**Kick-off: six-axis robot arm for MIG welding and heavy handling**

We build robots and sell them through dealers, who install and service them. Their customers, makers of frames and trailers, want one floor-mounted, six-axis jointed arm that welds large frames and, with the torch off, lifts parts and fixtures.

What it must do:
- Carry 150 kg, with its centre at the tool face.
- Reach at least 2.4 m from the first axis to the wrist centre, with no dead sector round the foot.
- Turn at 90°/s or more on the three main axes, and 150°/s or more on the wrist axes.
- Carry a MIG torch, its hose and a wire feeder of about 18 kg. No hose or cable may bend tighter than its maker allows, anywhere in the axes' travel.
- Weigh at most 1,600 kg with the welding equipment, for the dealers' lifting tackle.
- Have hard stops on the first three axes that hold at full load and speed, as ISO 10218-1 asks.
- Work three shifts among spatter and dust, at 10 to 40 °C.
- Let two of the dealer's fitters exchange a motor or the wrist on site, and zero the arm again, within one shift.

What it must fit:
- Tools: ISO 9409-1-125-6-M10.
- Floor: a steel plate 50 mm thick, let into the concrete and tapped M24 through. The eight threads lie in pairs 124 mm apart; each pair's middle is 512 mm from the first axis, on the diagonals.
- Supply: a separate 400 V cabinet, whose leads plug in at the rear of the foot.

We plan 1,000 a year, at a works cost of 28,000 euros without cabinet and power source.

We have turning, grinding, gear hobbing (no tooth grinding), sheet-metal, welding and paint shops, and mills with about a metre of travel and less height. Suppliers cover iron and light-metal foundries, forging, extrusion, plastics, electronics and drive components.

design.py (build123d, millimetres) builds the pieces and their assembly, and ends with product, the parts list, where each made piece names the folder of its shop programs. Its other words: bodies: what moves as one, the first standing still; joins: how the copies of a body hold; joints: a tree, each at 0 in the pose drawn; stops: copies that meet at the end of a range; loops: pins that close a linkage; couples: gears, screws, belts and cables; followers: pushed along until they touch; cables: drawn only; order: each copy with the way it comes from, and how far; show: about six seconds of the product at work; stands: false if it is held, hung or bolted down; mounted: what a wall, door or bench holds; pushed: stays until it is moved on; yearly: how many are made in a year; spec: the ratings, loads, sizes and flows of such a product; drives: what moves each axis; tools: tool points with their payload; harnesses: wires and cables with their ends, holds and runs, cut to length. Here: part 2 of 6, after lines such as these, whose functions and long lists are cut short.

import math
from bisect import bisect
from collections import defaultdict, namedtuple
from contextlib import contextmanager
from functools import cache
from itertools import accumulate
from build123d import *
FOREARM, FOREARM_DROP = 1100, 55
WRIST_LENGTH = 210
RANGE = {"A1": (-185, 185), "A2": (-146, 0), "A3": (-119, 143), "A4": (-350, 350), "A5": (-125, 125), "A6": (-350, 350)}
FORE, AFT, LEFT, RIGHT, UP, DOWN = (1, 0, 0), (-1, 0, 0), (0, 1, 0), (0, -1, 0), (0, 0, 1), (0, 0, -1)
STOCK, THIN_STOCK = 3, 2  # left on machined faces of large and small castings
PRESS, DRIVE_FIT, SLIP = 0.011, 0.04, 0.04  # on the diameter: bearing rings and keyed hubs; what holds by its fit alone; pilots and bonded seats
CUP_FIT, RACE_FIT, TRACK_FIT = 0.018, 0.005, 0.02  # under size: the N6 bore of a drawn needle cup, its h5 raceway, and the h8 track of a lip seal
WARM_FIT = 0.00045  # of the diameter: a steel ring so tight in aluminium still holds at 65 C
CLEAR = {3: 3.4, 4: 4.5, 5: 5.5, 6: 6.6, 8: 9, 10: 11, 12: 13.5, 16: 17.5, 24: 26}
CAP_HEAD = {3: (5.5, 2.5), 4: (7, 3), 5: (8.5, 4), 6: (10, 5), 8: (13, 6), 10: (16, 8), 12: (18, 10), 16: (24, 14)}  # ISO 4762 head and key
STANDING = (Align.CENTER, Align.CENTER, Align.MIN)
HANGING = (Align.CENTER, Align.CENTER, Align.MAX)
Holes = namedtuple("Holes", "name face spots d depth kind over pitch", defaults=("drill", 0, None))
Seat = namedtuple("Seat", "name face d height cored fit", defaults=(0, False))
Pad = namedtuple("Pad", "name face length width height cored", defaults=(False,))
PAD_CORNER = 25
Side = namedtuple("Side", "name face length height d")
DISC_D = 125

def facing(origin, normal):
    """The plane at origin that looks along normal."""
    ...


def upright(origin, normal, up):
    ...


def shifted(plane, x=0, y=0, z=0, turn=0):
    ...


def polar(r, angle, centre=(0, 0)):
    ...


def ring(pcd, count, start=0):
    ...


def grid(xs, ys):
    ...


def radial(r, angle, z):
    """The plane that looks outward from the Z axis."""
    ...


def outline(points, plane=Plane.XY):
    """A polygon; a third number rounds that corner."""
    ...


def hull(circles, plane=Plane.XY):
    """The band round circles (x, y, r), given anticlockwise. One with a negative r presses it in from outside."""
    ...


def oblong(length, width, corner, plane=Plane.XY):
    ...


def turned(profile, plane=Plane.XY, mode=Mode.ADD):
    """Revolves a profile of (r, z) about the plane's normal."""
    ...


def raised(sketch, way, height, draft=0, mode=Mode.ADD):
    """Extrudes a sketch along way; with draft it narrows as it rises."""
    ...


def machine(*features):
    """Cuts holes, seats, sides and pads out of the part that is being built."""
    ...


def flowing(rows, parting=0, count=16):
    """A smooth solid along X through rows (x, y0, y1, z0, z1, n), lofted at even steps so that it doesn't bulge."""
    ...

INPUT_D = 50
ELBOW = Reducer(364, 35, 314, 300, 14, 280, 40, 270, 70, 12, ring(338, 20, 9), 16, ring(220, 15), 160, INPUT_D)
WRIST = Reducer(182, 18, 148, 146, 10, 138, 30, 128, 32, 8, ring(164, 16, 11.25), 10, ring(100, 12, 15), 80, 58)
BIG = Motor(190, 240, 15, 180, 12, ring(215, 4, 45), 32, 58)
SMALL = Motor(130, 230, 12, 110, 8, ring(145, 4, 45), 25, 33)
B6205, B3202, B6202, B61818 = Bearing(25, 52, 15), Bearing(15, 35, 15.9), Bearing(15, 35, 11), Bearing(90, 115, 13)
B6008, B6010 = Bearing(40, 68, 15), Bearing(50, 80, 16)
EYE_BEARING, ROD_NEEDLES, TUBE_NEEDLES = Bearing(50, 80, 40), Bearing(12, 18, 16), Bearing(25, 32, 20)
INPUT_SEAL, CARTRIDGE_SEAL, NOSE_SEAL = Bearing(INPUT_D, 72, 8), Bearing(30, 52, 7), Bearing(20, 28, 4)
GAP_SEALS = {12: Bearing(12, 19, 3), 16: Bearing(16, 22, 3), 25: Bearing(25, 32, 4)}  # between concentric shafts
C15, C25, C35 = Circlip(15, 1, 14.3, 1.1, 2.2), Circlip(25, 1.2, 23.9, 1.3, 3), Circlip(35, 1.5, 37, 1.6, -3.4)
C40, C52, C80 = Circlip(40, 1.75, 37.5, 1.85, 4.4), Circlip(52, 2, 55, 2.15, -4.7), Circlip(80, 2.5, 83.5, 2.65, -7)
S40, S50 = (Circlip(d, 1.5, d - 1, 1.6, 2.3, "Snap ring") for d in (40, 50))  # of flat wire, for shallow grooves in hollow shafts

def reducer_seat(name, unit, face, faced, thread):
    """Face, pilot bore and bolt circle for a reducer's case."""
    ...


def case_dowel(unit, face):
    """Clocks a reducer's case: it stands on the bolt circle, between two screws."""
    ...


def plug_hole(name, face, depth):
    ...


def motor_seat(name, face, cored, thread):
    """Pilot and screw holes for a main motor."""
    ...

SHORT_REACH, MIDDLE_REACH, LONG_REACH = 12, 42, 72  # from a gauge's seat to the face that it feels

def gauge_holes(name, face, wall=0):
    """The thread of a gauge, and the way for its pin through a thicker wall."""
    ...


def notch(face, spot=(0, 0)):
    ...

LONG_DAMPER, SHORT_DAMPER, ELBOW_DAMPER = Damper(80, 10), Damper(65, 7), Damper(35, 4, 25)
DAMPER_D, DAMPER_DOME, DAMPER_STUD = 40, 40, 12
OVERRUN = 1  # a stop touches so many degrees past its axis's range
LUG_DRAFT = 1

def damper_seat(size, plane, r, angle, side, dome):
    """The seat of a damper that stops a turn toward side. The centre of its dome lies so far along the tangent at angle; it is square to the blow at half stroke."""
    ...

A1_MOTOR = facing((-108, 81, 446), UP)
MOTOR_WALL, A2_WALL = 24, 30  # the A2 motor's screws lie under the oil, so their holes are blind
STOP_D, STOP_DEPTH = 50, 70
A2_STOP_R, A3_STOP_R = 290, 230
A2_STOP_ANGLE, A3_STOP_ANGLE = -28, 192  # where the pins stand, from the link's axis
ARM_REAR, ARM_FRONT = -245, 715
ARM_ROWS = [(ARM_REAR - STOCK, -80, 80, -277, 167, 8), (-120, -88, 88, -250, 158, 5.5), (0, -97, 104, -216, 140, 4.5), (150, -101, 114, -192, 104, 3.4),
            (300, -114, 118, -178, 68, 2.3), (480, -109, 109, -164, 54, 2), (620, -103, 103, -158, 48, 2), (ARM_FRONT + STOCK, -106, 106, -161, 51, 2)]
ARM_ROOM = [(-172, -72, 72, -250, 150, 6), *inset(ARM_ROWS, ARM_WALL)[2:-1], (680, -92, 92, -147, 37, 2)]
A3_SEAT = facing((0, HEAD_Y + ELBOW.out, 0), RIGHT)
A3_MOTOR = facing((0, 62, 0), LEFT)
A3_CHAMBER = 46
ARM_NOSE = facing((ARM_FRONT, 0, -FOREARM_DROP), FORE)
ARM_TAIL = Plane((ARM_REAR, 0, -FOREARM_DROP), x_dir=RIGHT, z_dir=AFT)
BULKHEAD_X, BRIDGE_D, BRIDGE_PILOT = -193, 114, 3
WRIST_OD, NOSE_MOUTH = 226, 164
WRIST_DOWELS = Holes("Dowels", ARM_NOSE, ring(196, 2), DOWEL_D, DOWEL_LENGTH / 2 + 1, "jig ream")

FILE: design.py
WRIST_SCREWS = Holes("Wrist screws", ARM_NOSE, ring(208, 20, 9), 8, 23, "tap")
PLATE_SCREWS = Holes("Motor plate screws", ARM_TAIL, grid([-66, 66], [-150, -75, 75, 150]), 8, 22, "tap")
A3_DAMPER_RISE, A3_LUG, A3_LUG_HEIGHT = 28, (50, 40), 47  # from the A3 seat to the buffers' axes; a lug's width, length and height
A3_BUFFERS = [damper_seat(ELBOW_DAMPER, A3_SEAT.offset(A3_DAMPER_RISE), A3_STOP_R, A3_STOP_ANGLE + limit + side * OVERRUN, side, DAMPER_DOME + STOP_D / 2) for side, limit in zip((-1, 1), RANGE["A3"])]
EAR_T = 47  # of the ears that carry the buffers' lugs
EAR_SPOTS = [tuple(A3_SEAT.to_local_coords(buffer.face.offset(-4).origin))[:2] for buffer in A3_BUFFERS]
LUG_HOLE = Holes("Tooling hole", A3_SEAT, [polar(28, 150, EAR_SPOTS[0])], 8, EAR_T, over=STOCK)
ELBOW_FOOT = facing((260, 0, 86), UP)
ELBOW_SCREWS = Holes("Elbow bracket screws", ELBOW_FOOT, grid([-30, 30], [-22, 22]), 8, 18, "tap")
ARM_RIGHT = [*reducer_seat("A3", ELBOW, A3_SEAT, 384, 29), case_dowel(ELBOW, A3_SEAT),
             Seat("A3 input seal", A3_SEAT.offset(-A3_CHAMBER - INPUT_SEAL.width), INPUT_SEAL.od, INPUT_SEAL.width, 58, True)]
TAIL_CLAMP = Holes("Clamp screw", Plane((-140, 96, 108), x_dir=(-0.5, 0, 0.866), z_dir=LEFT), [(0, 0)], 8, 15, "tap")
ARM_LEFT = [Pad("A3 motor face", A3_MOTOR, 204, 204, STOCK + 1, True), *motor_seat("A3", A3_MOTOR, 110, MOTOR_WALL + 4), TAIL_CLAMP]
ARM_FORE = Side("Wrist face", upright((ARM_FRONT, WRIST_OD / 2 + 1.5, -FOREARM_DROP), FORE, RIGHT), WRIST_OD + 50, WRIST_OD + 3, DISC_D)
ARM_AFT = Side("Motor plate face", upright((ARM_REAR, -83, -FOREARM_DROP), AFT, LEFT), 490, 166, DISC_D)
ARM_TOP = [Pad("Elbow bracket seat", shifted(ELBOW_FOOT, 0, 35, turn=-90), 170, 140, 14), ELBOW_SCREWS]
ARM_PLUG = plug_hole("A3 oil plug", Plane(Plane.XZ.location * radial(186, 108, 75).location), 44)
ARM_VENTS = [Holes("Belt chamber vents", facing((-222, 84 * side, -FOREARM_DROP), (0, side, 0)), grid([0], [-112, -36, 36, 112]), 8, 40) for side in (-1, 1)]
# Through two capped windows the fitter leads each belt onto its motor's pulley, and measures its tension
BELT_WINDOWS = Holes("Belt windows", facing((-222, 79, -FOREARM_DROP), LEFT), grid([0], [-112, 112]), 32, 30, "flat", 6)
WINDOW_SEATS = BELT_WINDOWS._replace(name="Cap seats", face=BELT_WINDOWS.face.offset(1), d=38, depth=1)


@cache
def arm_skin():
    cheek = -A3_SEAT.origin.Y + STOCK
    with BuildPart() as skin:
        add(flowing(ARM_ROWS))
        turned([(0, cheek), (184, cheek), (187, 0), (176, -26, 30), (110, -70), (0, -70)], Plane.XZ)  # the A3 gear housing
        turned([(0, STOCK), (WRIST_OD / 2, STOCK), (WRIST_OD / 2, -32, 10), (98, -62), (0, -62)], ARM_NOSE)
        for buffer, spot, root in zip(A3_BUFFERS, EAR_SPOTS, (cheek - EAR_T, 0)):  # one ear stands free, the other on the arm's side; a lug stands on each
            raised(hull([(*spot, 46), (spot[0] * 0.55, spot[1] * 0.55, 56)], Plane.XZ.offset(root)), RIGHT, cheek - root, 2)
            middle = buffer.face.offset((A3_DAMPER_RISE - STOCK) * math.radians(LUG_DRAFT) - A3_LUG[1] / 2).origin
            raised(oblong(*A3_LUG, 8, Plane((middle.X, -cheek, middle.Z), x_dir=buffer.face.x_dir, z_dir=RIGHT)), RIGHT, A3_LUG_HEIGHT, LUG_DRAFT)
        for way in (LEFT, RIGHT):
            raised(oblong(100, 60, 8, shifted(Plane.XZ, ELBOW_FOOT.origin.X, ELBOW_FOOT.origin.Z + 4 - 30)), way, 42, 2)
        turned([(0, 0), (20, 0, 2), (23, -24), (0, -24)], TAIL_CLAMP.face)
        raised(oblong(204, 204, PAD_CORNER, A3_MOTOR.offset(STOCK)), LEFT, 70, -3, Mode.SUBTRACT)
    return skin.part


@cache
def arm_rooms():
    """The hollow of the forearm with its belt chamber, and the A3 gear chamber"""
    chamber = -A3_SEAT.origin.Y - A3_CHAMBER
    with BuildPart() as room:
        add(flowing(ARM_ROOM))
        turned([(0, chamber - 13), (186, chamber - 13, 25), (186, 130), (0, 130)], Plane.XZ, Mode.SUBTRACT)
        turned([(0, chamber - 14), (172, chamber - 14, 12), (174, 0), (165, -20, 20), (108, -56), (0, -56)], Plane.XZ)
        raised(oblong(228, 228, 35, A3_MOTOR.offset(-MOTOR_WALL)), LEFT, 100, mode=Mode.SUBTRACT)
        turned([(0, 0), (56, 0), (22, -62, 8), (0, -62)], shifted(A3_SEAT, *EAR_SPOTS[1]), Mode.SUBTRACT)
        turned([(0, 20), (NOSE_MOUTH / 2, 20), (NOSE_MOUTH / 2, -50), (0, -50)], ARM_NOSE)
        raised(oblong(76, 60, 14, ELBOW_FOOT.offset(-55)), UP, 43, 5)
        raised(oblong(104, 400, 40, ARM_TAIL.offset(20)), FORE, 20 + BULKHEAD_X - ARM_REAR)
        with Locations(ARM_TAIL.offset(-40)), Locations(*grid([0], [-140, 140])):
            Cylinder(28, 45, align=HANGING)
        with Locations(ARM_TAIL.offset(20)):
            Cylinder(BRIDGE_D / 2 + 4, 105, align=HANGING)
        turned([(0, -30), (55, -30), (55, STOCK), (52, 60), (0, 60)], A3_MOTOR)
    with BuildPart() as gear:
        cored = ELBOW.pilot / 2 - STOCK
        turned([(0, 40), (cored - 2, 40), (cored, STOCK), (cored, -A3_CHAMBER, 5), (29, -A3_CHAMBER), (29, -A3_CHAMBER - 20), (0, -A3_CHAMBER - 20)], A3_SEAT)
    return room.part, gear.part


def make_forearm():
    with BuildPart() as arm:
        add(arm_skin())
        for room in arm_rooms():
            add(room, mode=Mode.SUBTRACT)
        machine(*ARM_RIGHT, *ARM_LEFT, ARM_FORE, WRIST_SCREWS, WRIST_DOWELS, ARM_AFT, PLATE_SCREWS, *ARM_TOP,
                ARM_PLUG, *ARM_VENTS, *A3_BUFFERS, LUG_HOLE, WINDOW_SEATS, BELT_WINDOWS)
    return arm.part


# ---------------------------------------------------------------- wrist fork, its cover and the swing housing
FORK_REAR, FORK_SEAM = -342, -309
APEX_5, APEX_6 = -245, -165  # where the cross shafts meet the A4 axis
LEG_INNER, BELT_FLOOR, COVER_Y, COVER_TOP = -66, -83, -108, -141
SWING_NEAR, SWING_FAR, SWING_R = -64, 73, 106
FAR_INNER, FAR_LEG = SWING_FAR + WRIST.out, 27  # the far leg takes all of the A5 torque
CARTRIDGE_D, CARTRIDGE_FLANGE, CARTRIDGE_FLATS, CARTRIDGE_NOSE = 65, 98, 78, 36
LONG_SEAT, SHORT_SEAT = 73, 55  # from a bevel pair's apex to the cartridge's flange
SHIM = 0.5  # under each cartridge's flange; it is peeled to set the backlash
TRUNNION_BEARING = 68.5  # from the wrist's centre
CARTRIDGE_HOLES = tuple(polar(43, a) for a in (65, 115, 245, 295))
TRUNNION_HOLES = ring(77, 8, 22.5)
OVAL_SCREWS = (*grid([-170, -115, -60], [-71, 71]), *(polar(71, a) for a in (-90, -45, 0, 45, 90)), *grid([-228], [-58, 58]))
FORK_ROWS = [(FORK_SEAM, -100, 100, -100, 100, 2), (-250, -102, 110, -97, 97, 2.4), (-170, -96, 127, -90, 90, 3.2), (-80, -90, 131, -88, 88, 4), (0, -90, 131, -88, 88, 4)]
A4_SEAT = facing((FORK_REAR, 0, 0), AFT)
COVER_FACE = facing((0, COVER_Y, 0), RIGHT)
FAR_FACE = facing((0, FAR_INNER + FAR_LEG, 0), LEFT)
NOSE_X, NOSE_SEAT, NOSE_BOSS = -110, -130.5, -137
CROSS_SEATS = [facing((x, -LONG_SEAT, 0), RIGHT) for x in (APEX_5, APEX_6)]
INPUT_SEAT = shifted(facing((APEX_5 - SHORT_SEAT, 0, 0), AFT), turn=90)  # the cartridge's flats face the A4 oil ways
# Each wrist belt has an eccentric roller on its back, on a screw of its own; the outer one stands on a post. Both belts are 5 longer than
# their centres ask, and are drawn taut; each eccentric takes up from 2.5 to 6
ROLLER_D, TENSIONER_THROW, TENSIONER_ANGLE, POST_D = 40, 6, 150, 16
ROLLER_SPOTS = {"A6": (-103, 33.9), "A5": (-65, 31.8)}
TENSIONER_FACE = facing((0, BELT_FLOOR + 1, 0), RIGHT)
TENSIONER_SCREWS = Holes("Tensioner screws", TENSIONER_FACE, [polar(TENSIONER_THROW, TENSIONER_ANGLE, spot) for spot in ROLLER_SPOTS.values()], 8, LEG_INNER - BELT_FLOOR + 2, "tap")
TENSIONER_SEATS = [Seat("Roller seat", shifted(TENSIONER_FACE, *ROLLER_SPOTS["A6"]), ROLLER_D + 4, STOCK), Holes("Post seat", TENSIONER_FACE, TENSIONER_SCREWS.spots[1:], POST_D + 2, 0, "flat", STOCK)]
FORK_COVER_SCREWS = Holes("Cover screws", COVER_FACE, OVAL_SCREWS, 5, 12, "tap")
COVER_DOWEL_D, COVER_DOWEL_LENGTH = 5, 16
COVER_DOWELS = Holes("Cover dowels", COVER_FACE, [(-30, 71), (-142, -71)], COVER_DOWEL_D, COVER_DOWEL_LENGTH / 2 + 1, "ream")
COVER_DOWEL_LINE = Vector(FORE).get_angle(Vector(COVER_DOWELS.spots[0]) - Vector(COVER_DOWELS.spots[1]))


def oval(front, middle, rear, plane):
    """The outline of the belt leg, from its radii round A5 and the two cross shafts."""
    return hull([(0, 0, front), (APEX_6, 0, middle), (APEX_5, 0, rear), (APEX_6, 0, middle)], plane)


def cartridge_seat(name, face, above, wall):
    cored, face = CARTRIDGE_D - 2 * STOCK, face.offset(-SHIM)
    return [Seat(f"{name} cartridge face", face, CARTRIDGE_FLANGE + 1, above + SHIM, cored), Seat(f"{name} cartridge bore", face.offset(-wall), CARTRIDGE_D, wall, cored, True),
            Holes(f"{name} cartridge screws", face, CARTRIDGE_HOLES, 5, 13, "tap")]


FORK_AFT = [*reducer_seat("A4", WRIST, A4_SEAT, 200, 19.5), *cartridge_seat("Input", INPUT_SEAT, 12, 20)]
FORK_RIGHT = [Pad("Cover face", shifted(COVER_FACE, -115, 0), 450, 190, STOCK), FORK_COVER_SCREWS, COVER_DOWELS, *TENSIONER_SEATS, TENSIONER_SCREWS,
              *cartridge_seat("A5", CROSS_SEATS[0], 11, 21), *cartridge_seat("A6", CROSS_SEATS[1], 11, 21),
              Seat("Trunnion bearing", facing((0, -TRUNNION_BEARING, 0), RIGHT), round(B61818.od * (1 - WARM_FIT), 2), -BELT_FLOOR - TRUNNION_BEARING, 108, True)]
FORK_LEFT = [Seat("Cap face", FAR_FACE, 150, STOCK, WRIST.spigot - 2 * STOCK), Seat("Cap bore", FAR_FACE.offset(-FAR_LEG - STOCK), WRIST.spigot, FAR_LEG + STOCK, WRIST.spigot - 2 * STOCK, True),
             Holes("A5 carrier screws", FAR_FACE, WRIST.out_holes, CLEAR[WRIST.out_screw], FAR_LEG + STOCK)]
# The nose bearing locates the A6 input gear, whose thrust reverses: it lies between a shoulder and a circlip in a DIN 472 groove
FORK_FORE = [Seat("A6 input bearing", facing((NOSE_SEAT, 0, 0), FORE), B3202.od - 2 * PRESS, NOSE_X - NOSE_SEAT, 22, True),
             Seat("A6 input seal", facing((NOSE_BOSS - 1, 0, 0), FORE), NOSE_SEAL.od, NOSE_SEAT - NOSE_BOSS + 1, 22, True),
             Seat("Circlip groove", facing((NOSE_SEAT + B3202.width + C35.slot, 0, 0), AFT), C35.groove, C35.slot, C35.d)]
FORK_INNER = Seat("A5 carrier face", facing((0, FAR_INNER, 0), RIGHT), 136, THIN_STOCK)
# Each of the wrist's four gear rooms has a filler and a drain: the bevel case and the A4 reducer here, A5 and A6 in the swing housing
A4_PLUGS = [plug_hole("A4 oil plug", facing((-294, 0, 98 * side), (0, 0, side)), 13) for side in (-1, 1)]
A4_OIL_WAYS = [Holes("Oil way", facing(plug.face.origin, plug.face.z_dir + Vector(0.23, 0, 0)), [(0, 0)], 6, 54, over=3) for plug in A4_PLUGS]
FORK_PLUGS = [*(plug_hole("Bevel case oil plug", facing((-215, 116, 30 * side), (-0.25, 1, 0.19 * side)), 27) for side in (-1, 1)), *A4_PLUGS]
# The A5 gauge leans out from the belt leg, and its pin feels the side of the swing housing.
A5_NOTCH_R, A5_NOTCH_ANGLE, A5_GAUGE_LEAN = 78, 244, 37
SWING_NOTCH = notch(facing((0, SWING_NEAR + 2, 0), RIGHT), polar(A5_NOTCH_R, A5_NOTCH_ANGLE))
A5_GAUGE_FACE = Plane(shifted(SWING_NOTCH.face, *SWING_NOTCH.spots[0], turn=A5_NOTCH_ANGLE).location * Rot(0, A5_GAUGE_LEAN, 0)).offset(MIDDLE_REACH)
FORK_GAUGE = gauge_holes("A5", A5_GAUGE_FACE, MIDDLE_REACH)
A4_GAUGE_X = -325
FORK_NOTCH = notch(facing((A4_GAUGE_X, 0, -WRIST.od / 2), DOWN))
# A buffer on each flank of the fork's throat meets the swing housing's nose one degree past the A5 range
A5_BUFFER, A5_BUFFER_AT, A5_BUFFER_GRIP = (76, 24, 11), 148, 5
A5_BUFFERS = [Holes("Buffer screws", Plane(Rot(0, angle, 0) * Plane((A5_BUFFER_AT, 0, -side * SWING_R), x_dir=LEFT, z_dir=(0, 0, side)).location), grid([-30, 30], [0]), 5, 9, "tap", 1)
              for side, angle in zip((-1, 1), RANGE["A5"])]

@cache
def fork_skin():
    seat = A5_GAUGE_FACE.origin
    with BuildPart() as boss:
        raised(hull([(seat.X, seat.Z + 1, 13), (seat.X + 6, -74, 17)], Plane.XZ.offset(-LEG_INNER - 4)), RIGHT, 44, 2)
        turned([(0, 0), (60, 0), (60, 40), (0, 40)], A5_GAUGE_FACE, Mode.SUBTRACT)
    with BuildPart() as skin:
        add(flowing(FORK_ROWS, count=8))
        turned([(0, STOCK), (WRIST.od / 2, STOCK), (WRIST.od / 2, FORK_REAR - FORK_SEAM - 5), (0, FORK_REAR - FORK_SEAM - 5)], A4_SEAT)
        raised(oval(85.5, 85, 63.5, Plane.XZ), RIGHT, STOCK - COVER_Y, 1)  # the belt leg
        turned([(0, 0), (96, 0), (93, FAR_INNER + 12, 10), (68, FAR_INNER + FAR_LEG - 0.5), (66, FAR_INNER + FAR_LEG + STOCK), (0, FAR_INNER + FAR_LEG + STOCK)], facing((0, 0, 0), LEFT))
        add(boss.part)
        raised(oval(60, 59, 50, facing((0, BELT_FLOOR, 0), RIGHT)), RIGHT, 40, -2, Mode.SUBTRACT)
    return skin.part


@cache
def fork_rooms():
    """The gap between the legs, and the gear case with its cored bores."""
    flank = [polar(SWING_R, RANGE["A5"][1] + 90, polar(along, RANGE["A5"][1])) for along in (228, 129)]
    wedge = [flank[0], (*flank[1], 20), (-135, 35, 20), (NOSE_X, 21.5, 3)]
    with BuildPart() as gap:
        raised(outline([(130, flank[0][1]), *wedge, *[(x, -z, *r) for x, z, *r in wedge[::-1]], (130, -flank[0][1])], facing((0, LEG_INNER, 0), RIGHT)), LEFT, FAR_INNER + 1 - LEG_INNER)
        raised(outline([(-112, 110), (-220, 110), (-220, 96), (-135, 96)], Plane.XY.offset(-130)), UP, 260, mode=Mode.SUBTRACT)
        turned([(0, THIN_STOCK), (64, THIN_STOCK), (66, -2), (0, -2)], FORK_INNER.face, Mode.SUBTRACT)
        raised(outline([(LEG_INNER + 1, -85), (LEG_INNER + 1, -112), (LEG_INNER - 28, -112)], Plane.YZ.offset(-66)), FORE, 48)  # lets the nose pass under the gauge's boss
        for angle in RANGE["A5"]:  # scoops that let the swing housing's nose pass
            turned([(0, 88), (62, 88), (96, 126, 20), (96, 182), (0, 182)], facing((0, 0, 0), (polar(1, angle)[0], 0, polar(1, angle)[1])))
        turned([(0, 60), (54, 60), (54, -BELT_FLOOR), (52, 125), (0, 125)], Plane.XZ)
        turned([(0, -30), (WRIST.spigot / 2 - STOCK, -30), (WRIST.spigot / 2 - STOCK, STOCK), (35, 30), (0, 30)], FAR_FACE)
    cored = CARTRIDGE_D / 2 - STOCK
    with BuildPart() as case:
        side = [(-282, 58, 20), (-217, 76, 15), (-172, 38, 20), (-132, 24, 6)]
        raised(outline([*side, *[(x, -z, r) for x, z, r in side[::-1]]], facing((0, -54, 0), RIGHT)), LEFT, 128)
        raised(hull([(-165, 0, 28), (-225, 0, 52)], facing((0, 70, 0), LEFT)), LEFT, 26, 20)
        for seat in CROSS_SEATS:
            turned([(0, -25), (cored, -25), (cored, 10), (cored - 2, 50), (0, 50)], seat)
            turned([(0, -57), (CARTRIDGE_D / 2 + 1.5, -57), (CARTRIDGE_D / 2 + 1.5, -19), (0, -19)], seat)
        turned([(0, 0), (21, 0), (22, 8), (0, 8)], facing((NOSE_BOSS, 0, 0), FORE), Mode.SUBTRACT)
        turned([(0, 20), (WRIST.pilot / 2 - STOCK, 20), (WRIST.pilot / 2 - STOCK, -31), (46, -31), (46, -39), (cored, -39), (cored, -70), (11, -70), (11, -240), (0, -240)], A4_SEAT)
    return gap.part, case.part


def make_wrist_fork():
    with BuildPart() as fork:
        add(fork_skin())
        for room in fork_rooms():
            add(room, mode=Mode.SUBTRACT)
        machine(*FORK_AFT, *FORK_RIGHT, *FORK_LEFT, *FORK_FORE, FORK_INNER, *FORK_GAUGE, FORK_NOTCH, *A5_BUFFERS, *FORK_PLUGS, *A4_OIL_WAYS)
    return fork.part


COVER_HEIGHT, COVER_GRIP = COVER_Y - COVER_TOP, 10
COVER_BEARING_Z = 17
COVER_INSIDE = [Pad("Joint face", facing((-115, 0, 0), DOWN), 450, 190, THIN_STOCK),
                Seat("Shaft relief", facing((0, 0, COVER_BEARING_Z + B6202.width + 1), DOWN), 30, B6202.width + 2),
                Seat("A5 shaft bearing", facing((0, 0, COVER_BEARING_Z + B6202.width), DOWN), B6202.od, B6202.width - 0.5, 30, True),
                COVER_DOWELS._replace(face=facing((0, 0, 0), DOWN), spots=[(x, -y) for x, y in COVER_DOWELS.spots]),
                Holes("Screw holes", facing((0, 0, 0), DOWN), OVAL_SCREWS, CLEAR[5], COVER_GRIP + 1)]
COVER_SEATS = Holes("Screw seats", facing((0, 0, COVER_HEIGHT), UP), OVAL_SCREWS, 11, COVER_HEIGHT - COVER_GRIP, "flat")
COVER_PLUG = plug_hole("Inspection plug", facing((-60, 0, COVER_HEIGHT), UP), 13)


@cache
def wrist_cover_casting():
    """Its outside and its hollow."""
    with BuildPart() as skin:
        raised(oval(83, 82.5, 63, Plane.XY.offset(-THIN_STOCK)), UP, COVER_HEIGHT + THIN_STOCK, 3)
        fillet(skin.edges().group_by(Axis.Z)[-1], 17)
    with BuildPart() as room:
        raised(oval(63, 62, 49, Plane.XY.offset(-19)), UP, COVER_HEIGHT + 14, 10)
        fillet(room.edges().group_by(Axis.Z)[-1], 4)
        turned([(0, COVER_BEARING_Z + 0.5), (24, COVER_BEARING_Z + 0.5), (26, COVER_HEIGHT - 4), (0, COVER_HEIGHT - 4)], mode=Mode.SUBTRACT)
        turned([(0, -4), (17, -4), (16, -10), (0, -10)], COVER_PLUG.face, Mode.SUBTRACT)
    return skin.part, room.part


def cast_part(skin, rooms, *features):
    with BuildPart() as part:
        add(skin)
        for room in rooms:
            add(room, mode=Mode.SUBTRACT)
        machine(*features)
    return part.part


def make_wrist_cover():
    skin, room = wrist_cover_casting()
    return cast_part(skin, [room], *COVER_INSIDE, COVER_SEATS, COVER_PLUG)


TOOL_FLANGE_T = 20
A5_SEAT = facing((0, SWING_FAR, 0), LEFT)
A6_SEAT = facing((WRIST_LENGTH - TOOL_FLANGE_T - WRIST.out, 0, 0), FORE)
TRUNNION_FACE = facing((0, SWING_NEAR, 0), RIGHT)
OUTPUT_SEAT = facing((SHORT_SEAT, 0, 0), FORE)
SWING_LEFT = reducer_seat("A5", WRIST, A5_SEAT, 206, 19.5)
SWING_RIGHT = [Seat("Trunnion face", TRUNNION_FACE, 120, STOCK, CARTRIDGE_D - 2 * STOCK), Seat("Trunnion bore", TRUNNION_FACE.offset(-29), CARTRIDGE_D, 29, CARTRIDGE_D - 2 * STOCK, True),
               Holes("Trunnion screws", TRUNNION_FACE, TRUNNION_HOLES, 5, 14, "tap")]
SWING_FORE = [*reducer_seat("A6", WRIST, A6_SEAT, 200, 19.5), *cartridge_seat("Output", OUTPUT_SEAT, STOCK + 1, 20)]
A6_PLUGS = [plug_hole("A6 oil plug", facing((106, 0, 70.5 * side), (-23, 0, 28 * side)), 13) for side in (-1, 1)]
A6_OIL_WAYS = [Holes("Oil way", plug.face, [(0, 0)], 8, 32, over=3) for plug in A6_PLUGS]
SWING_PLUGS = [*(plug_hole("A5 oil plug", facing((0, 12, (SWING_R - 1) * side), (0, 0, side)), 18) for side in (-1, 1)), *A6_PLUGS]


@cache
def swing_skin():
    nose = A6_SEAT.origin.X
    with BuildPart() as skin:
        turned([(0, SWING_NEAR - STOCK), (50, SWING_NEAR - STOCK), (53, SWING_NEAR + 2), (SWING_R - 2, SWING_NEAR + 2, 22), (SWING_R, 0), (SWING_R - 2, SWING_FAR + STOCK, 10),
                (0, SWING_FAR + STOCK)], facing((0, 0, 0), LEFT))
        turned([(0, 60), (56, 60), (60, 92), (83, 120, 10), (92, 136, 4), (92, nose + STOCK), (0, nose + STOCK)], facing((0, 0, 0), FORE))
    return skin.part


@cache
def swing_room():
    cored, small = WRIST.pilot / 2 - STOCK, CARTRIDGE_D / 2 - STOCK
    with BuildPart() as room:
        turned([(0, -44), (SWING_R - 14, -44, 15), (SWING_R - 14, 46, 10), (0, 46)], facing((0, 0, 0), LEFT))
        with Locations((CARTRIDGE_NOSE + 50, 0, 0)):  # the web that carries the A6 cartridge
            Box(100, 200, 200, mode=Mode.SUBTRACT)
        turned([(0, 40), (cored - 2, 40), (cored, STOCK), (cored, -31), (0, -31)], A5_SEAT)
        turned([(0, 35), (small - 2, 35), (small, STOCK), (small, -30), (0, -30)], TRUNNION_FACE)
        web = SHORT_SEAT + STOCK - A6_SEAT.origin.X
        turned([(0, 44), (cored, 40), (cored, -31), (50, -31), (50, web), (small, web), (small, web - 30), (0, web - 30)], A6_SEAT)
    return room.part


def make_swing_housing():
    with BuildPart() as swing:
        add(swing_skin())
        add(swing_room(), mode=Mode.SUBTRACT)
        machine(*SWING_LEFT, *SWING_RIGHT, *SWING_FORE, *SWING_PLUGS, *A6_OIL_WAYS, SWING_NOTCH)
    return swing.part


# ---------------------------------------------------------------- turned pieces
# outside and inside: (diameter, z) from the low end up; grooves: (diameter at the floor, z from, z to).
Turned = namedtuple("Turned", "outside inside grooves inner_grooves", defaults=((), (), ()))
# Parallel keys by shaft diameter, in the widths of DIN 6885; those from 25 up are of its low form, and the hollow 50 shares the key of 40. seat: its depth in the shaft; way: in the hub.
Key = namedtuple("Key", "width height length seat way")
KEYS = {15: Key(5, 5, 16, 3, 2.3), 25: Key(8, 5, 16, 3.1, 2.7), 40: Key(12, 6, 18, 3.9, 3.3), 50: Key(12, 6, 18, 3.9, 3.3)}
Keyseat = namedtuple("Keyseat", "d z depth")


def keyseat(d, z, bore=0, left=1):
    """left: what stays of a tube's wall."""
    return Keyseat(d, z, min(KEYS[d].seat, (d - bore) / 2 - left))


def steps(*runs, edge=0.5):
    """A stepped outline from (diameter, from, to), chamfered at both ends; a gap between two runs is a taper, and a negative edge opens a bore."""
    points = [p for d, low, high in runs for p in ((d, low), (d, high))]
    (d0, z0), (d1, z1), e = points[0], points[-1], abs(edge)
    return [(d0 - 2 * edge, z0), (d0, z0 + e), *points[1:-1], (d1, z1 - e), (d1 - 2 * edge, z1)]


def groove(clip, z, way):
    """The groove of a circlip that bears on the face at z and lies on that side of it."""
    return clip.groove, *sorted((z, z + way * clip.slot))


def turn(shape):
    """Revolves a turned piece into the part that is being built."""
    inside = shape.inside or [(0, shape.outside[0][1]), (0, shape.outside[-1][1])]
    turned([(d / 2, z) for d, z in [*shape.outside, *inside[::-1]]])
    for d, low, high in shape.grooves:
        turned([(d / 2, low), (d / 2 + 20, low), (d / 2 + 20, high), (d / 2, high)], mode=Mode.SUBTRACT)
    for d, low, high in shape.inner_grooves:
        turned([(0, low), (d / 2, low), (d / 2, high), (0, high)], mode=Mode.SUBTRACT)


PRESSURE_ANGLE = 20


def flank_angle(r, pitch_r, thickness, pressure=PRESSURE_ANGLE):
    """Half the angle, in radians, that an involute tooth takes at radius r."""
    base = pitch_r * math.cos(math.radians(pressure))
    roll = [math.acos(base / max(v, base)) for v in (pitch_r, r)]
    return thickness / (2 * pitch_r) + math.tan(roll[0]) - roll[0] - math.tan(roll[1]) + roll[1]


def flanks(teeth, pitch_r, radii, thickness, pressure):
    """Points along each flank of a wheel, anticlockwise."""
    halves = [math.degrees(flank_angle(r, pitch_r, thickness, pressure)) for r in radii]
    return [[polar(r, 360 * k / teeth + side * half) for r, half in zip(radii, halves)][::-side] for k in range(teeth) for side in (-1, 1)]


def toothed(runs, plane=Plane.XY):
    with BuildSketch(plane) as sketch:
        with BuildLine():
            for run, after in zip(runs, [*runs[1:], runs[0]]):
                (ThreePointArc if len(run) == 3 else Spline)(*run)
                Line(run[-1], after[0])
        make_face()
    return sketch.sketch


# Side-fitting involute splines, each with a relief behind it. They are cut with gear hobs, to full depth and at 25 degrees, not to ISO 4156
Splines = namedtuple("Splines", "module teeth length relief")
A4_SPLINES, A5_SPLINES, A6_SPLINES = Splines(0.7, 54, 20, 10), Splines(0.5, 47, 17, 8), Splines(0.4, 27, 14, 8)
SPLINE_ANGLE, SPLINE_PLAY = 25, 0.03
SHAFT_RISES, HUB_RISES = (-1.25, -0.1, 1), (-0.75, 0.2, 1.2)  # a flank's foot, middle and top, in modules above the pitch circle
SplinedEnd = namedtuple("SplinedEnd", "size tip way")  # way: 1 if the shaft ends toward +z


def spline_d(size, rise):
    return round(size.module * (size.teeth + 2 * rise), 3)


def spline_flanks(size, rises, play=0):
    return flanks(size.teeth, spline_d(size, 0) / 2, [spline_d(size, rise) / 2 for rise in rises], math.pi * size.module / 2 - play, SPLINE_ANGLE)


def spline_span(end):
    return sorted((end.tip, end.tip - end.way * end.size.length))


def spline_shoulder(end):
    return end.tip - end.way * (end.size.length + end.size.relief)


def spline_blank(end):
    return spline_d(end.size, SHAFT_RISES[-1]), *sorted((end.tip, spline_shoulder(end)))


def spline_relief(end):
    return spline_d(end.size, SHAFT_RISES[0] - 0.05), *sorted((spline_shoulder(end), end.tip - end.way * end.size.length))


def lathe_part(shape, *features, keyseats=(), splined=(), socket=None):
    """socket: the size of a splined bore, and from where to where it runs."""
    with BuildPart() as part:
        turn(shape)
        machine(*features)
        for seat in keyseats:
            with BuildSketch(Plane.YZ.offset(seat.d / 2 - seat.depth)), Locations((0, seat.z)):
                SlotOverall(KEYS[seat.d].length, KEYS[seat.d].width, rotation=90)
            extrude(amount=KEYS[seat.d].height, mode=Mode.SUBTRACT)
        for end in splined:
            with BuildSketch(Plane.XY.offset(spline_span(end)[0])):
                Circle(spline_d(end.size, 0))
                add(toothed(spline_flanks(end.size, SHAFT_RISES, SPLINE_PLAY)), mode=Mode.SUBTRACT)
            extrude(amount=end.size.length, mode=Mode.SUBTRACT)
        if socket:
            size, low, high = socket
            raised(toothed(spline_flanks(size, HUB_RISES), Plane.XY.offset(low)), UP, high - low, mode=Mode.SUBTRACT)
    return part.part


def keyway(bore, width, depth, low, high):
    """Cuts a bore with a keyway toward +X."""
    with Locations((0, 0, low)):
        Cylinder(bore / 2, high - low, align=STANDING, mode=Mode.SUBTRACT)
        Box(bore / 2 + depth, width, high - low, align=(Align.MIN, Align.CENTER, Align.MIN), mode=Mode.SUBTRACT)


# ---------------------------------------------------------------- A1 gear stage
# It runs in oil at 13 m/s, so the teeth are helical. The shop grinds no teeth, so they are hobbed last, in tempered steel, and nothing distorts them
# The peak torque gives 500 N of thrust, and 600 MPa on flanks that bear 750.
SPUR_MODULE, PINION_TEETH, WHEEL_TEETH, SPUR_WIDTH, SPUR_BACKLASH = 3, 24, 63, 28, 0.12
SPUR_CENTRES = math.hypot(A1_MOTOR.origin.X, A1_MOTOR.origin.Y)
FACE_MODULE = 2 * SPUR_CENTRES / (PINION_TEETH + WHEEL_TEETH)
HELIX = {teeth: hand * math.degrees(math.acos(SPUR_MODULE / FACE_MODULE)) for teeth, hand in ((PINION_TEETH, 1), (WHEEL_TEETH, -1))}
BIG_KEY, BIG_KEYWAY = 10, 3.3
SPUR_Z = 390
SPUR_BORE = BIG.shaft - DRIVE_FIT  # both gears are shrunk on at 160 C, with no force; their joins say press


def gear_lead(teeth):
    return math.pi * FACE_MODULE * teeth / math.tan(math.radians(HELIX[teeth]))


def spur_blank(teeth):
    return Turned(steps((round(FACE_MODULE * teeth + 2 * SPUR_MODULE, 1), 0, SPUR_WIDTH), edge=1), steps((SPUR_BORE, 0, SPUR_WIDTH), edge=-0.5))


def spur_gear(teeth):
    pitch_r = FACE_MODULE * teeth / 2
    radii = [pitch_r + SPUR_MODULE * (0.4 * k - 1.25) for k in range(7)]
    pressure = math.degrees(math.atan(math.tan(math.radians(PRESSURE_ANGLE)) * FACE_MODULE / SPUR_MODULE))
    profile = toothed(flanks(teeth, pitch_r, radii, math.pi * FACE_MODULE / 2 - SPUR_BACKLASH, pressure))
    with BuildPart() as gear:
        turn(spur_blank(teeth))
        add(Solid.extrude_linear_with_rotation(profile.face(), (0, 0, 0), (0, 0, SPUR_WIDTH), 360 * SPUR_WIDTH / gear_lead(teeth)), mode=Mode.INTERSECT)
        keyway(SPUR_BORE, BIG_KEY, BIG_KEYWAY, 0, SPUR_WIDTH)
    return gear.part


def make_a1_pinion():
    return spur_gear(PINION_TEETH)


def make_a1_centre_gear():
    return spur_gear(WHEEL_TEETH)


# ---------------------------------------------------------------- wrist drive train
# Along each bevel gear's shaft, z is counted from the apex of its pair.
# The mitre gears run in oil at 11 m/s: they are catalogue sets with hardened and ground spiral teeth, which are drawn straight
MITRE_MODULE, MITRE_TEETH, MITRE_BACKLASH, MITRE_OD, ROOT_FLARE = 3, 20, 0.06, 58, 0.4
GEAR_TOE, GEAR_HEEL, GEAR_BACK, GEAR_HUB = 22, 35.5, 40, 35
SHAFT_D, SHAFT_END, SHAFT_BORE, THIN_D, THIN_TRACK = 25, 18, 17, 15, 16
KEYWAY = KEYS[SHAFT_D].way
GEAR_KEY = keyseat(SHAFT_D, (GEAR_TOE + GEAR_BACK) / 2)
WRIST_TEETH, TAIL_TEETH, PULLEY_WIDTH, BELT_PITCH, BELT_WIDTH = 40, 44, 18, 5, 15
OUTER_BEARING, INNER_PULLEY, OUTER_PULLEY = 65, 84, 106
CARTRIDGE_END = 83
INPUT_END = WRIST.out - 7  # where a wrist reducer's hollow input ends
PLATE_T, MOTOR_PITCH = 25, 150
A4_BEARING_X, A4_PULLEY_X, A5_PULLEY_X = -176, -198, -226  # their front faces, along the forearm
MOTOR_FACE_X = ARM_REAR - PLATE_T
STUB_X = MOTOR_FACE_X - SMALL.shaft_length
STUB_SHANK, COUPLING_LENGTH = 38, 84


def mitre_flank():
    """Rays from the apex through one flank of a tooth gap, from the root up: the involute on the back cone."""
    cone = MITRE_MODULE * MITRE_TEETH / 2 * math.sqrt(2)
    rays = []
    for rise in (-1.25, -0.8, -0.45, -0.1, 0.25, 0.6, 1, 1.5):
        r = cone + rise * MITRE_MODULE
        half = math.pi / MITRE_TEETH - math.sqrt(2) * flank_angle(r, cone, math.pi * MITRE_MODULE / 2 - MITRE_BACKLASH + (ROOT_FLARE if rise < -1 else 0))
        slope = r / (2 * cone - r)
        rays.append(Vector(slope * math.cos(half), slope * math.sin(half), 1))
    return rays


def mitre_gap():
    rays = [*mitre_flank(), *(Vector(v.X, -v.Y, v.Z) for v in mitre_flank()[::-1])]
    return Solid.make_loft([Wire.make_polygon([v * (reach / (v.X + v.Z)) for v in rays]) for reach in (36, 68)], ruled=True)


@cache
def mitre_gear():
    cone = MITRE_MODULE * MITRE_TEETH / 2 * math.sqrt(2)
    tip, crown, gap = (cone + MITRE_MODULE) / (cone - MITRE_MODULE), MITRE_OD / 2 - 1, mitre_gap()
    with BuildPart() as gear:
        turned([(0, GEAR_TOE), (GEAR_TOE * tip, GEAR_TOE), (crown, crown / tip), (MITRE_OD / 2, GEAR_HEEL), (GEAR_HUB / 2, GEAR_HEEL), (GEAR_HUB / 2, GEAR_BACK), (0, GEAR_BACK)])
        with PolarLocations(0, MITRE_TEETH, 180 / MITRE_TEETH):
            add(gap, mode=Mode.SUBTRACT)
        keyway(SHAFT_D, KEYS[SHAFT_D].width, KEYWAY, GEAR_TOE, GEAR_BACK)
    return gear.part


def gear_shaft(end, clip, start=SHAFT_END):
    return Turned(steps((SHAFT_D + PRESS, start, end)), (), [groove(C25, GEAR_TOE, -1), groove(C25, clip, 1)])


CROSS_SHAFT = gear_shaft(OUTER_PULLEY + PULLEY_WIDTH + 3.5, OUTER_PULLEY + PULLEY_WIDTH)
CROSS_KEYS = [GEAR_KEY, *(keyseat(SHAFT_D, z + PULLEY_WIDTH / 2) for z in (INNER_PULLEY, OUTER_PULLEY))]
HOLLOW_START, HOLLOW_END = 16, INNER_PULLEY + PULLEY_WIDTH + 3.5
HOLLOW_SEAL = HOLLOW_START + GAP_SEALS[THIN_TRACK].width + 0.5  # the floor of the seal that keeps the oil from the belts
HOLLOW_SHAFT = gear_shaft(HOLLOW_END, INNER_PULLEY + PULLEY_WIDTH, HOLLOW_START)._replace(
    inside=steps((GAP_SEALS[THIN_TRACK].od, HOLLOW_START, HOLLOW_SEAL), (SHAFT_BORE, HOLLOW_SEAL, HOLLOW_END), edge=-0.5))
HOLLOW_KEYS = [keyseat(SHAFT_D, seat.z, SHAFT_BORE + 1) for seat in CROSS_KEYS[:2]]
PINION_SHAFT = gear_shaft(165, GEAR_BACK + B6205.width)
PINION_KEYS = [GEAR_KEY, keyseat(SHAFT_D, 150)]


def make_cross_shaft():
    return lathe_part(CROSS_SHAFT, keyseats=CROSS_KEYS)


def make_hollow_shaft():
    return lathe_part(HOLLOW_SHAFT, keyseats=HOLLOW_KEYS)


def make_a6_pinion_shaft():
    return lathe_part(PINION_SHAFT, keyseats=PINION_KEYS)


# The A5 input shaft steps down toward the end that goes in first. So only the reducer's seat meets the reducer's bore, and the pulley's
# keyseat passes clear of the seal, whose lip then climbs a taper onto its track.
A5_SHAFT_TOP, A5_COLLAR, A5_TRACK_END = COVER_BEARING_Z + B6202.width - COVER_Y, -SWING_FAR - INPUT_END, HOLLOW_SEAL + 4
A5_INPUT = Turned(steps((28, A5_COLLAR - 2.5, A5_COLLAR), (SHAFT_D + PRESS, A5_COLLAR, A5_COLLAR + 40), (23, A5_COLLAR + 43, 0),
                        (THIN_TRACK - TRACK_FIT, 6, A5_TRACK_END), (THIN_D + PRESS, A5_TRACK_END + 1, A5_SHAFT_TOP)))
A5_INPUT_KEYS = [keyseat(SHAFT_D, A5_COLLAR + 20), keyseat(THIN_D, OUTER_PULLEY + PULLEY_WIDTH / 2)]


def make_a5_input_shaft():
    return lathe_part(A5_INPUT, keyseats=A5_INPUT_KEYS)


# The wrist ends in three short concentric inputs, and pulls off the forearm's three long shafts with its oil shut in.
# Their greased splines slide by the 0.4 that the warm forearm outgrows the shafts.
SPLINE_FLOAT, SOCKET_OD = 0.5, {A5_SPLINES: 30, A6_SPLINES: 15.5}
JOURNAL_D, SLEEVE_D, APEX_GAP = ROD_NEEDLES.bore, 40, APEX_6 - APEX_5
ROD_SEAL_Z, ROD_NEEDLES_Z = SHAFT_END + 4, GEAR_BACK + 1
SLEEVE_START, SLEEVE_HEAD, SLEEVE_END = 72, APEX_5 - FORK_REAR + INPUT_END, 176
TUBE_SEAL_Z, TUBE_NEEDLES_Z = SLEEVE_START + 5, SLEEVE_HEAD + 4
SLEEVE_FLOOR = TUBE_NEEDLES_Z + TUBE_NEEDLES.width + 1
A6_PLUG_END, A5_PLUG_END = SplinedEnd(A6_SPLINES, APEX_GAP + 82, 1), SplinedEnd(A5_SPLINES, 175, 1)
# The A6 input gear sits between two bearings, 173 apart: the 3202 in the fork's nose, and needles in the A5 gear shaft.
NOSE_BEARING, JOURNAL_START = APEX_6 - NOSE_SEAT, APEX_GAP + SHAFT_END - 3
A6_INPUT = Turned(steps((THIN_D + PRESS, NOSE_BEARING - B3202.width - 3.1, NOSE_BEARING), (18.6, NOSE_BEARING, NOSE_BEARING + 0.5),
                        (NOSE_SEAL.bore - TRACK_FIT, NOSE_BEARING + 2.5, SHAFT_END), (SHAFT_D + PRESS, SHAFT_END, 44), (23, 44, JOURNAL_START - 12),
                        (JOURNAL_D - RACE_FIT, JOURNAL_START, spline_shoulder(A6_PLUG_END) - 1), spline_blank(A6_PLUG_END)), (),
                  [groove(C15, NOSE_BEARING - B3202.width, -1), groove(C25, GEAR_TOE, -1), groove(C25, GEAR_BACK, 1), spline_relief(A6_PLUG_END)])
A5_GEAR_SHAFT = Turned(steps((SHAFT_D + PRESS, SHAFT_END, 60), (SHAFT_D - RACE_FIT, 60, spline_shoulder(A5_PLUG_END)), spline_blank(A5_PLUG_END)),
                       steps((GAP_SEALS[JOURNAL_D].od, SHAFT_END, ROD_SEAL_Z), (ROD_NEEDLES.od - CUP_FIT, ROD_SEAL_Z + 1, ROD_NEEDLES_Z + ROD_NEEDLES.width),
                             (SHAFT_BORE, ROD_NEEDLES_Z + ROD_NEEDLES.width, A5_PLUG_END.tip), edge=-0.5),
                       [groove(C25, GEAR_TOE, -1), groove(C25, GEAR_BACK + B6205.width, 1), spline_relief(A5_PLUG_END)])
A4_SLEEVE = Turned([*steps((SLEEVE_D - SLIP, SLEEVE_START, SLEEVE_HEAD), (INPUT_D - TRACK_FIT, SLEEVE_HEAD, SLEEVE_END - 4))[:-1], (INPUT_D - 4, SLEEVE_END)],
                   steps((GAP_SEALS[SHAFT_D].od, SLEEVE_START, TUBE_SEAL_Z), (SHAFT_D + 1, TUBE_SEAL_Z, TUBE_NEEDLES_Z), (TUBE_NEEDLES.od - CUP_FIT, TUBE_NEEDLES_Z, SLEEVE_FLOOR),
                         (spline_d(A4_SPLINES, HUB_RISES[0]), SLEEVE_FLOOR, SLEEVE_END), edge=-1.5), (), [(SLEEVE_D + 1, SLEEVE_FLOOR, SLEEVE_FLOOR + 6)])
SLEEVE_KEY, SLEEVE_SOCKET = keyseat(SLEEVE_D, SLEEVE_START + 25, TUBE_NEEDLES.od), (A4_SPLINES, SLEEVE_FLOOR + 3, SLEEVE_END)


def make_a6_input_shaft():
    return lathe_part(A6_INPUT, keyseats=[GEAR_KEY], splined=[A6_PLUG_END])


def make_a5_gear_shaft():
    return lathe_part(A5_GEAR_SHAFT, keyseats=HOLLOW_KEYS[:1], splined=[A5_PLUG_END])


def make_a4_input_sleeve():
    return lathe_part(A4_SLEEVE, keyseats=[SLEEVE_KEY], socket=SLEEVE_SOCKET)


# Each long shaft is a thin drawn tube with a turned end laser-welded into either mouth. It is then straightened and balanced, which no step lists
# The tubes are wide enough to need no bearing between their ends: A4 whirls from 10000 rpm, A5 from 6900 and A6 from 4600, and they run at 3600 at most.
Tube = namedtuple("Tube", "d wall low high")
A4_TUBE, A5_TUBE, A6_TUBE = Tube(B6010.bore, 2, 205, 1010), Tube(B6008.bore, 2, 220, 1055), Tube(30, 1.5, 240, 1040)
END_SPIGOT, END_PLAY, END_LAND, UNDER_KEY = 10, 0.3, 10, 0.7
A4_BORE, A5_BORE = A5_TUBE.d + 3, A6_TUBE.d + 3  # the next shaft passes through
APEX_5_X = FOREARM + APEX_5  # along the forearm
A4_BEARING_Z, A4_PULLEY_Z, A5_PULLEY_Z, A5_BEARING_Z = (APEX_5_X - x for x in (A4_BEARING_X, A4_PULLEY_X, A5_PULLEY_X, ARM_REAR - BRIDGE_PILOT))


def drive_tube(tube):
    with BuildPart() as part:
        with BuildSketch(Plane.XY.offset(tube.low)):
            Circle(tube.d / 2)
            Circle(tube.d / 2 - tube.wall, mode=Mode.SUBTRACT)
        extrude(amount=tube.high - tube.low)
    return part.part


def make_a4_drive_tube():
    return drive_tube(A4_TUBE)


def make_a5_drive_tube():
    return drive_tube(A5_TUBE)


def make_a6_drive_tube():
    return drive_tube(A6_TUBE)


def front_end(tube, neck):
    """The outside of a shaft's front end: its neck, a cone up to the tube's size, and the spigot."""
    return steps(neck, (tube.d, tube.low - END_LAND, tube.low), (tube.d - 2 * tube.wall - END_PLAY, tube.low, tube.low + END_SPIGOT))


def rear_end(tube, *runs):
    return steps((tube.d - 2 * tube.wall - END_PLAY, tube.high - END_SPIGOT, tube.high), *runs)


def pulley_end(tube, bore, end, ring_size, rings):
    return Turned(rear_end(tube, (tube.d + PRESS, tube.high, end)), steps((bore, tube.high - END_SPIGOT, end), edge=-0.3), [groove(ring_size, *spot) for spot in rings])


A4_PLUG_END = SplinedEnd(A4_SPLINES, SLEEVE_END - A4_SPLINES.length - 1, -1)
A4_SPLINED_END = Turned(front_end(A4_TUBE, spline_blank(A4_PLUG_END)),
                        steps((SOCKET_OD[A5_SPLINES] + 2, A4_PLUG_END.tip, 188), (A4_BORE, 200, A4_TUBE.low + END_SPIGOT), edge=-0.3), [spline_relief(A4_PLUG_END)])
A4_RINGS = [(A4_BEARING_Z, -1), (A4_BEARING_Z + B6010.width, 1), (A4_PULLEY_Z + PULLEY_WIDTH, 1)]  # the 6010 alone locates this shaft
A4_PULLEY_END = pulley_end(A4_TUBE, A4_BORE, A4_PULLEY_Z + PULLEY_WIDTH + 6, S50, A4_RINGS)
A4_PULLEY_KEY = keyseat(A4_TUBE.d, A4_PULLEY_Z + PULLEY_WIDTH / 2, A4_BORE, UNDER_KEY)
A5_SOCKET = (A5_SPLINES, spline_shoulder(A5_PLUG_END) + SPLINE_FLOAT, A5_PLUG_END.tip + 2)
A5_SOCKET_END = Turned(front_end(A5_TUBE, (SOCKET_OD[A5_SPLINES], A5_SOCKET[1], 200)),
                       steps((spline_d(A5_SPLINES, HUB_RISES[0]), *A5_SOCKET[1:]), (26, A5_SOCKET[2], 203), (A5_BORE, 213, A5_TUBE.low + END_SPIGOT), edge=-0.3))
A5_PULLEY_END = pulley_end(A5_TUBE, A5_BORE, A5_BEARING_Z + B6008.width, S40, [(A5_BEARING_Z, -1)])
A5_PULLEY_KEY = keyseat(A5_TUBE.d, A5_PULLEY_Z + PULLEY_WIDTH / 2, A5_BORE, UNDER_KEY)


def make_a4_splined_end():
    return lathe_part(A4_SPLINED_END, splined=[A4_PLUG_END])


def make_a4_pulley_end():
    return lathe_part(A4_PULLEY_END, keyseats=[A4_PULLEY_KEY])


def make_a5_socket_end():
    return lathe_part(A5_SOCKET_END, socket=A5_SOCKET)

def make_a5_pulley_end():
    return lathe_part(A5_PULLEY_END, keyseats=[A5_PULLEY_KEY])


def stub(pulley_x):
    """A shaft from the floor of a motor's hollow rotor to its pulley."""
    front = pulley_x - STUB_X
    return (Turned(steps((SHAFT_D - SLIP, 0, STUB_SHANK), (SHAFT_D + PRESS, STUB_SHANK, front + 4)), (), [groove(C25, front - PULLEY_WIDTH, -1), groove(C25, front, 1)]),
            [keyseat(SHAFT_D, 15), keyseat(SHAFT_D, front - PULLEY_WIDTH / 2)])


def make_a4_motor_stub():
    shape, keys = stub(A4_PULLEY_X)
    return lathe_part(shape, keyseats=keys)


def make_a5_motor_stub():
    shape, keys = stub(A5_PULLEY_X)
    return lathe_part(shape, keyseats=keys)


COUPLING = Turned(steps((SHAFT_D - SLIP, 0, STUB_SHANK), (SOCKET_OD[A6_SPLINES], STUB_SHANK, COUPLING_LENGTH)))  # its nose reaches into the A5 shaft
COUPLING_SOCKET = (A6_SPLINES, COUPLING_LENGTH - A6_SPLINES.length - A6_SPLINES.relief - 1, COUPLING_LENGTH)
COUPLING_PILOT = Holes("Socket pilot", facing((0, 0, COUPLING_LENGTH), UP), [(0, 0)], spline_d(A6_SPLINES, HUB_RISES[0]), COUPLING_LENGTH - COUPLING_SOCKET[1] + 4)
# The A6 shaft floats on its splines, between the wrist's input and the motor's coupling.
A6_SOCKET = (A6_SPLINES, A6_PLUG_END.tip - APEX_GAP - A6_SPLINES.length - 1, A6_PLUG_END.tip - APEX_GAP + SPLINE_FLOAT)
A6_TAIL = SplinedEnd(A6_SPLINES, APEX_5_X - STUB_X - COUPLING_SOCKET[1] - 1 - SPLINE_FLOAT, 1)
CUP_D, CUP_DEPTH = 22, 18  # both ends are hollow under their seams
A6_SOCKET_END = Turned(front_end(A6_TUBE, (SOCKET_OD[A6_SPLINES], A6_SOCKET[1], 205)))
A6_SOCKET_HOLES = [COUPLING_PILOT._replace(face=facing((0, 0, A6_SOCKET[1]), DOWN), depth=20), Holes("Cup", Plane.XY.offset(A6_TUBE.low + END_SPIGOT), [(0, 0)], CUP_D, CUP_DEPTH)]
A6_SPLINED_END = Turned(rear_end(A6_TUBE, (A6_TUBE.d, A6_TUBE.high, A6_TUBE.high + END_LAND), (SOCKET_OD[A6_SPLINES], spline_shoulder(A6_TAIL) - 4, spline_shoulder(A6_TAIL)),
                                 spline_blank(A6_TAIL)), (), [spline_relief(A6_TAIL)])
A6_CUP = Holes("Cup", facing((0, 0, A6_TUBE.high - END_SPIGOT), DOWN), [(0, 0)], CUP_D, CUP_DEPTH)
A6_VENT = Holes("Welding vent", radial(A6_TUBE.d / 2, 90, A6_TUBE.high + END_LAND / 2), [(0, 0)], 3, 6, over=1)


def make_a6_coupling():
    return lathe_part(COUPLING, COUPLING_PILOT, keyseats=stub(0)[1][:1], socket=COUPLING_SOCKET)


def make_a6_socket_end():
    return lathe_part(A6_SOCKET_END, *A6_SOCKET_HOLES, socket=A6_SOCKET)


def make_a6_splined_end():
    """The peak of 19 N m puts 19 MPa on its splines' flanks, and 105 in their roots."""
    return lathe_part(A6_SPLINED_END, A6_CUP, A6_VENT, splined=[A6_TAIL])


def cartridge(seat, end, flange_d, floor):
    return Turned(steps((CARTRIDGE_D - SLIP, CARTRIDGE_NOSE, seat), (flange_d, seat, end)), steps((B6205.od - PRESS, CARTRIDGE_NOSE, floor), (45, floor, end), edge=-0.5),
                  (), [groove(C52, GEAR_BACK, -1)])


def screw_holes(face, spots, size, through, sunk=0):
    """Clearance holes, with counterbores if the heads are sunk."""
    return [*([Holes("Counterbores", face, spots, CAP_HEAD[size][0] + 1, sunk, "flat")] if sunk else []), Holes("Screw holes", face, spots, CLEAR[size], through + 1)]


def flats(top, thickness):
    return [Pad("Flat", Plane((side * (CARTRIDGE_FLATS / 2 + 30), 0, top - thickness - 0.5), x_dir=LEFT, z_dir=UP), 130, 60, thickness + 0.5) for side in (-1, 1)]


SHORT_END, LONG_SUNK = SHORT_SEAT + 9, 5.5  # the long cartridge's screw heads lie under its face, clear of the belt
LONG_CARTRIDGE = cartridge(LONG_SEAT, CARTRIDGE_END, CARTRIDGE_FLANGE, OUTER_BEARING + B6205.width)
LONG_CUTS = [*flats(CARTRIDGE_END, CARTRIDGE_END - LONG_SEAT), *screw_holes(Plane.XY.offset(CARTRIDGE_END), CARTRIDGE_HOLES, 5, CARTRIDGE_END - LONG_SEAT, LONG_SUNK)]
SHORT_CARTRIDGE = cartridge(SHORT_SEAT, SHORT_END, CARTRIDGE_FLANGE, GEAR_BACK + B6205.width)
SHORT_CUTS = [*flats(SHORT_END, SHORT_END - SHORT_SEAT), *screw_holes(Plane.XY.offset(SHORT_END), CARTRIDGE_HOLES, 5, SHORT_END - SHORT_SEAT, 4)]
TRUNNION_END, TRUNNION_COLLAR = CARTRIDGE_END + 0.5, TRUNNION_BEARING + B61818.width + 0.3  # the collar shuts the bearing in against the fork's shoulder
TRUNNION = cartridge(-SWING_NEAR, TRUNNION_END, B61818.bore, OUTER_BEARING + B6205.width)._replace(
    outside=steps((CARTRIDGE_D - SLIP, CARTRIDGE_NOSE, -SWING_NEAR), (B61818.bore + PRESS, -SWING_NEAR, TRUNNION_COLLAR), (96, TRUNNION_COLLAR, TRUNNION_END)))
TRUNNION_CUTS = screw_holes(Plane.XY.offset(TRUNNION_END), TRUNNION_HOLES, 5, TRUNNION_END + SWING_NEAR, 6.5)


def make_long_cartridge():
    return lathe_part(LONG_CARTRIDGE, *LONG_CUTS)


def make_short_cartridge():
    return lathe_part(SHORT_CARTRIDGE, *SHORT_CUTS)


def make_trunnion():
    return lathe_part(TRUNNION, *TRUNNION_CUTS)


def spacer(length):
    return Turned(steps((31, 0, length), edge=0.3), steps((SHAFT_D + 0.2, 0, length), edge=-0.3))


SPACERS = {"bearing": OUTER_BEARING - GEAR_BACK - B6205.width, "pulley": INNER_PULLEY - OUTER_BEARING - B6205.width, "long": OUTER_PULLEY - INNER_PULLEY}
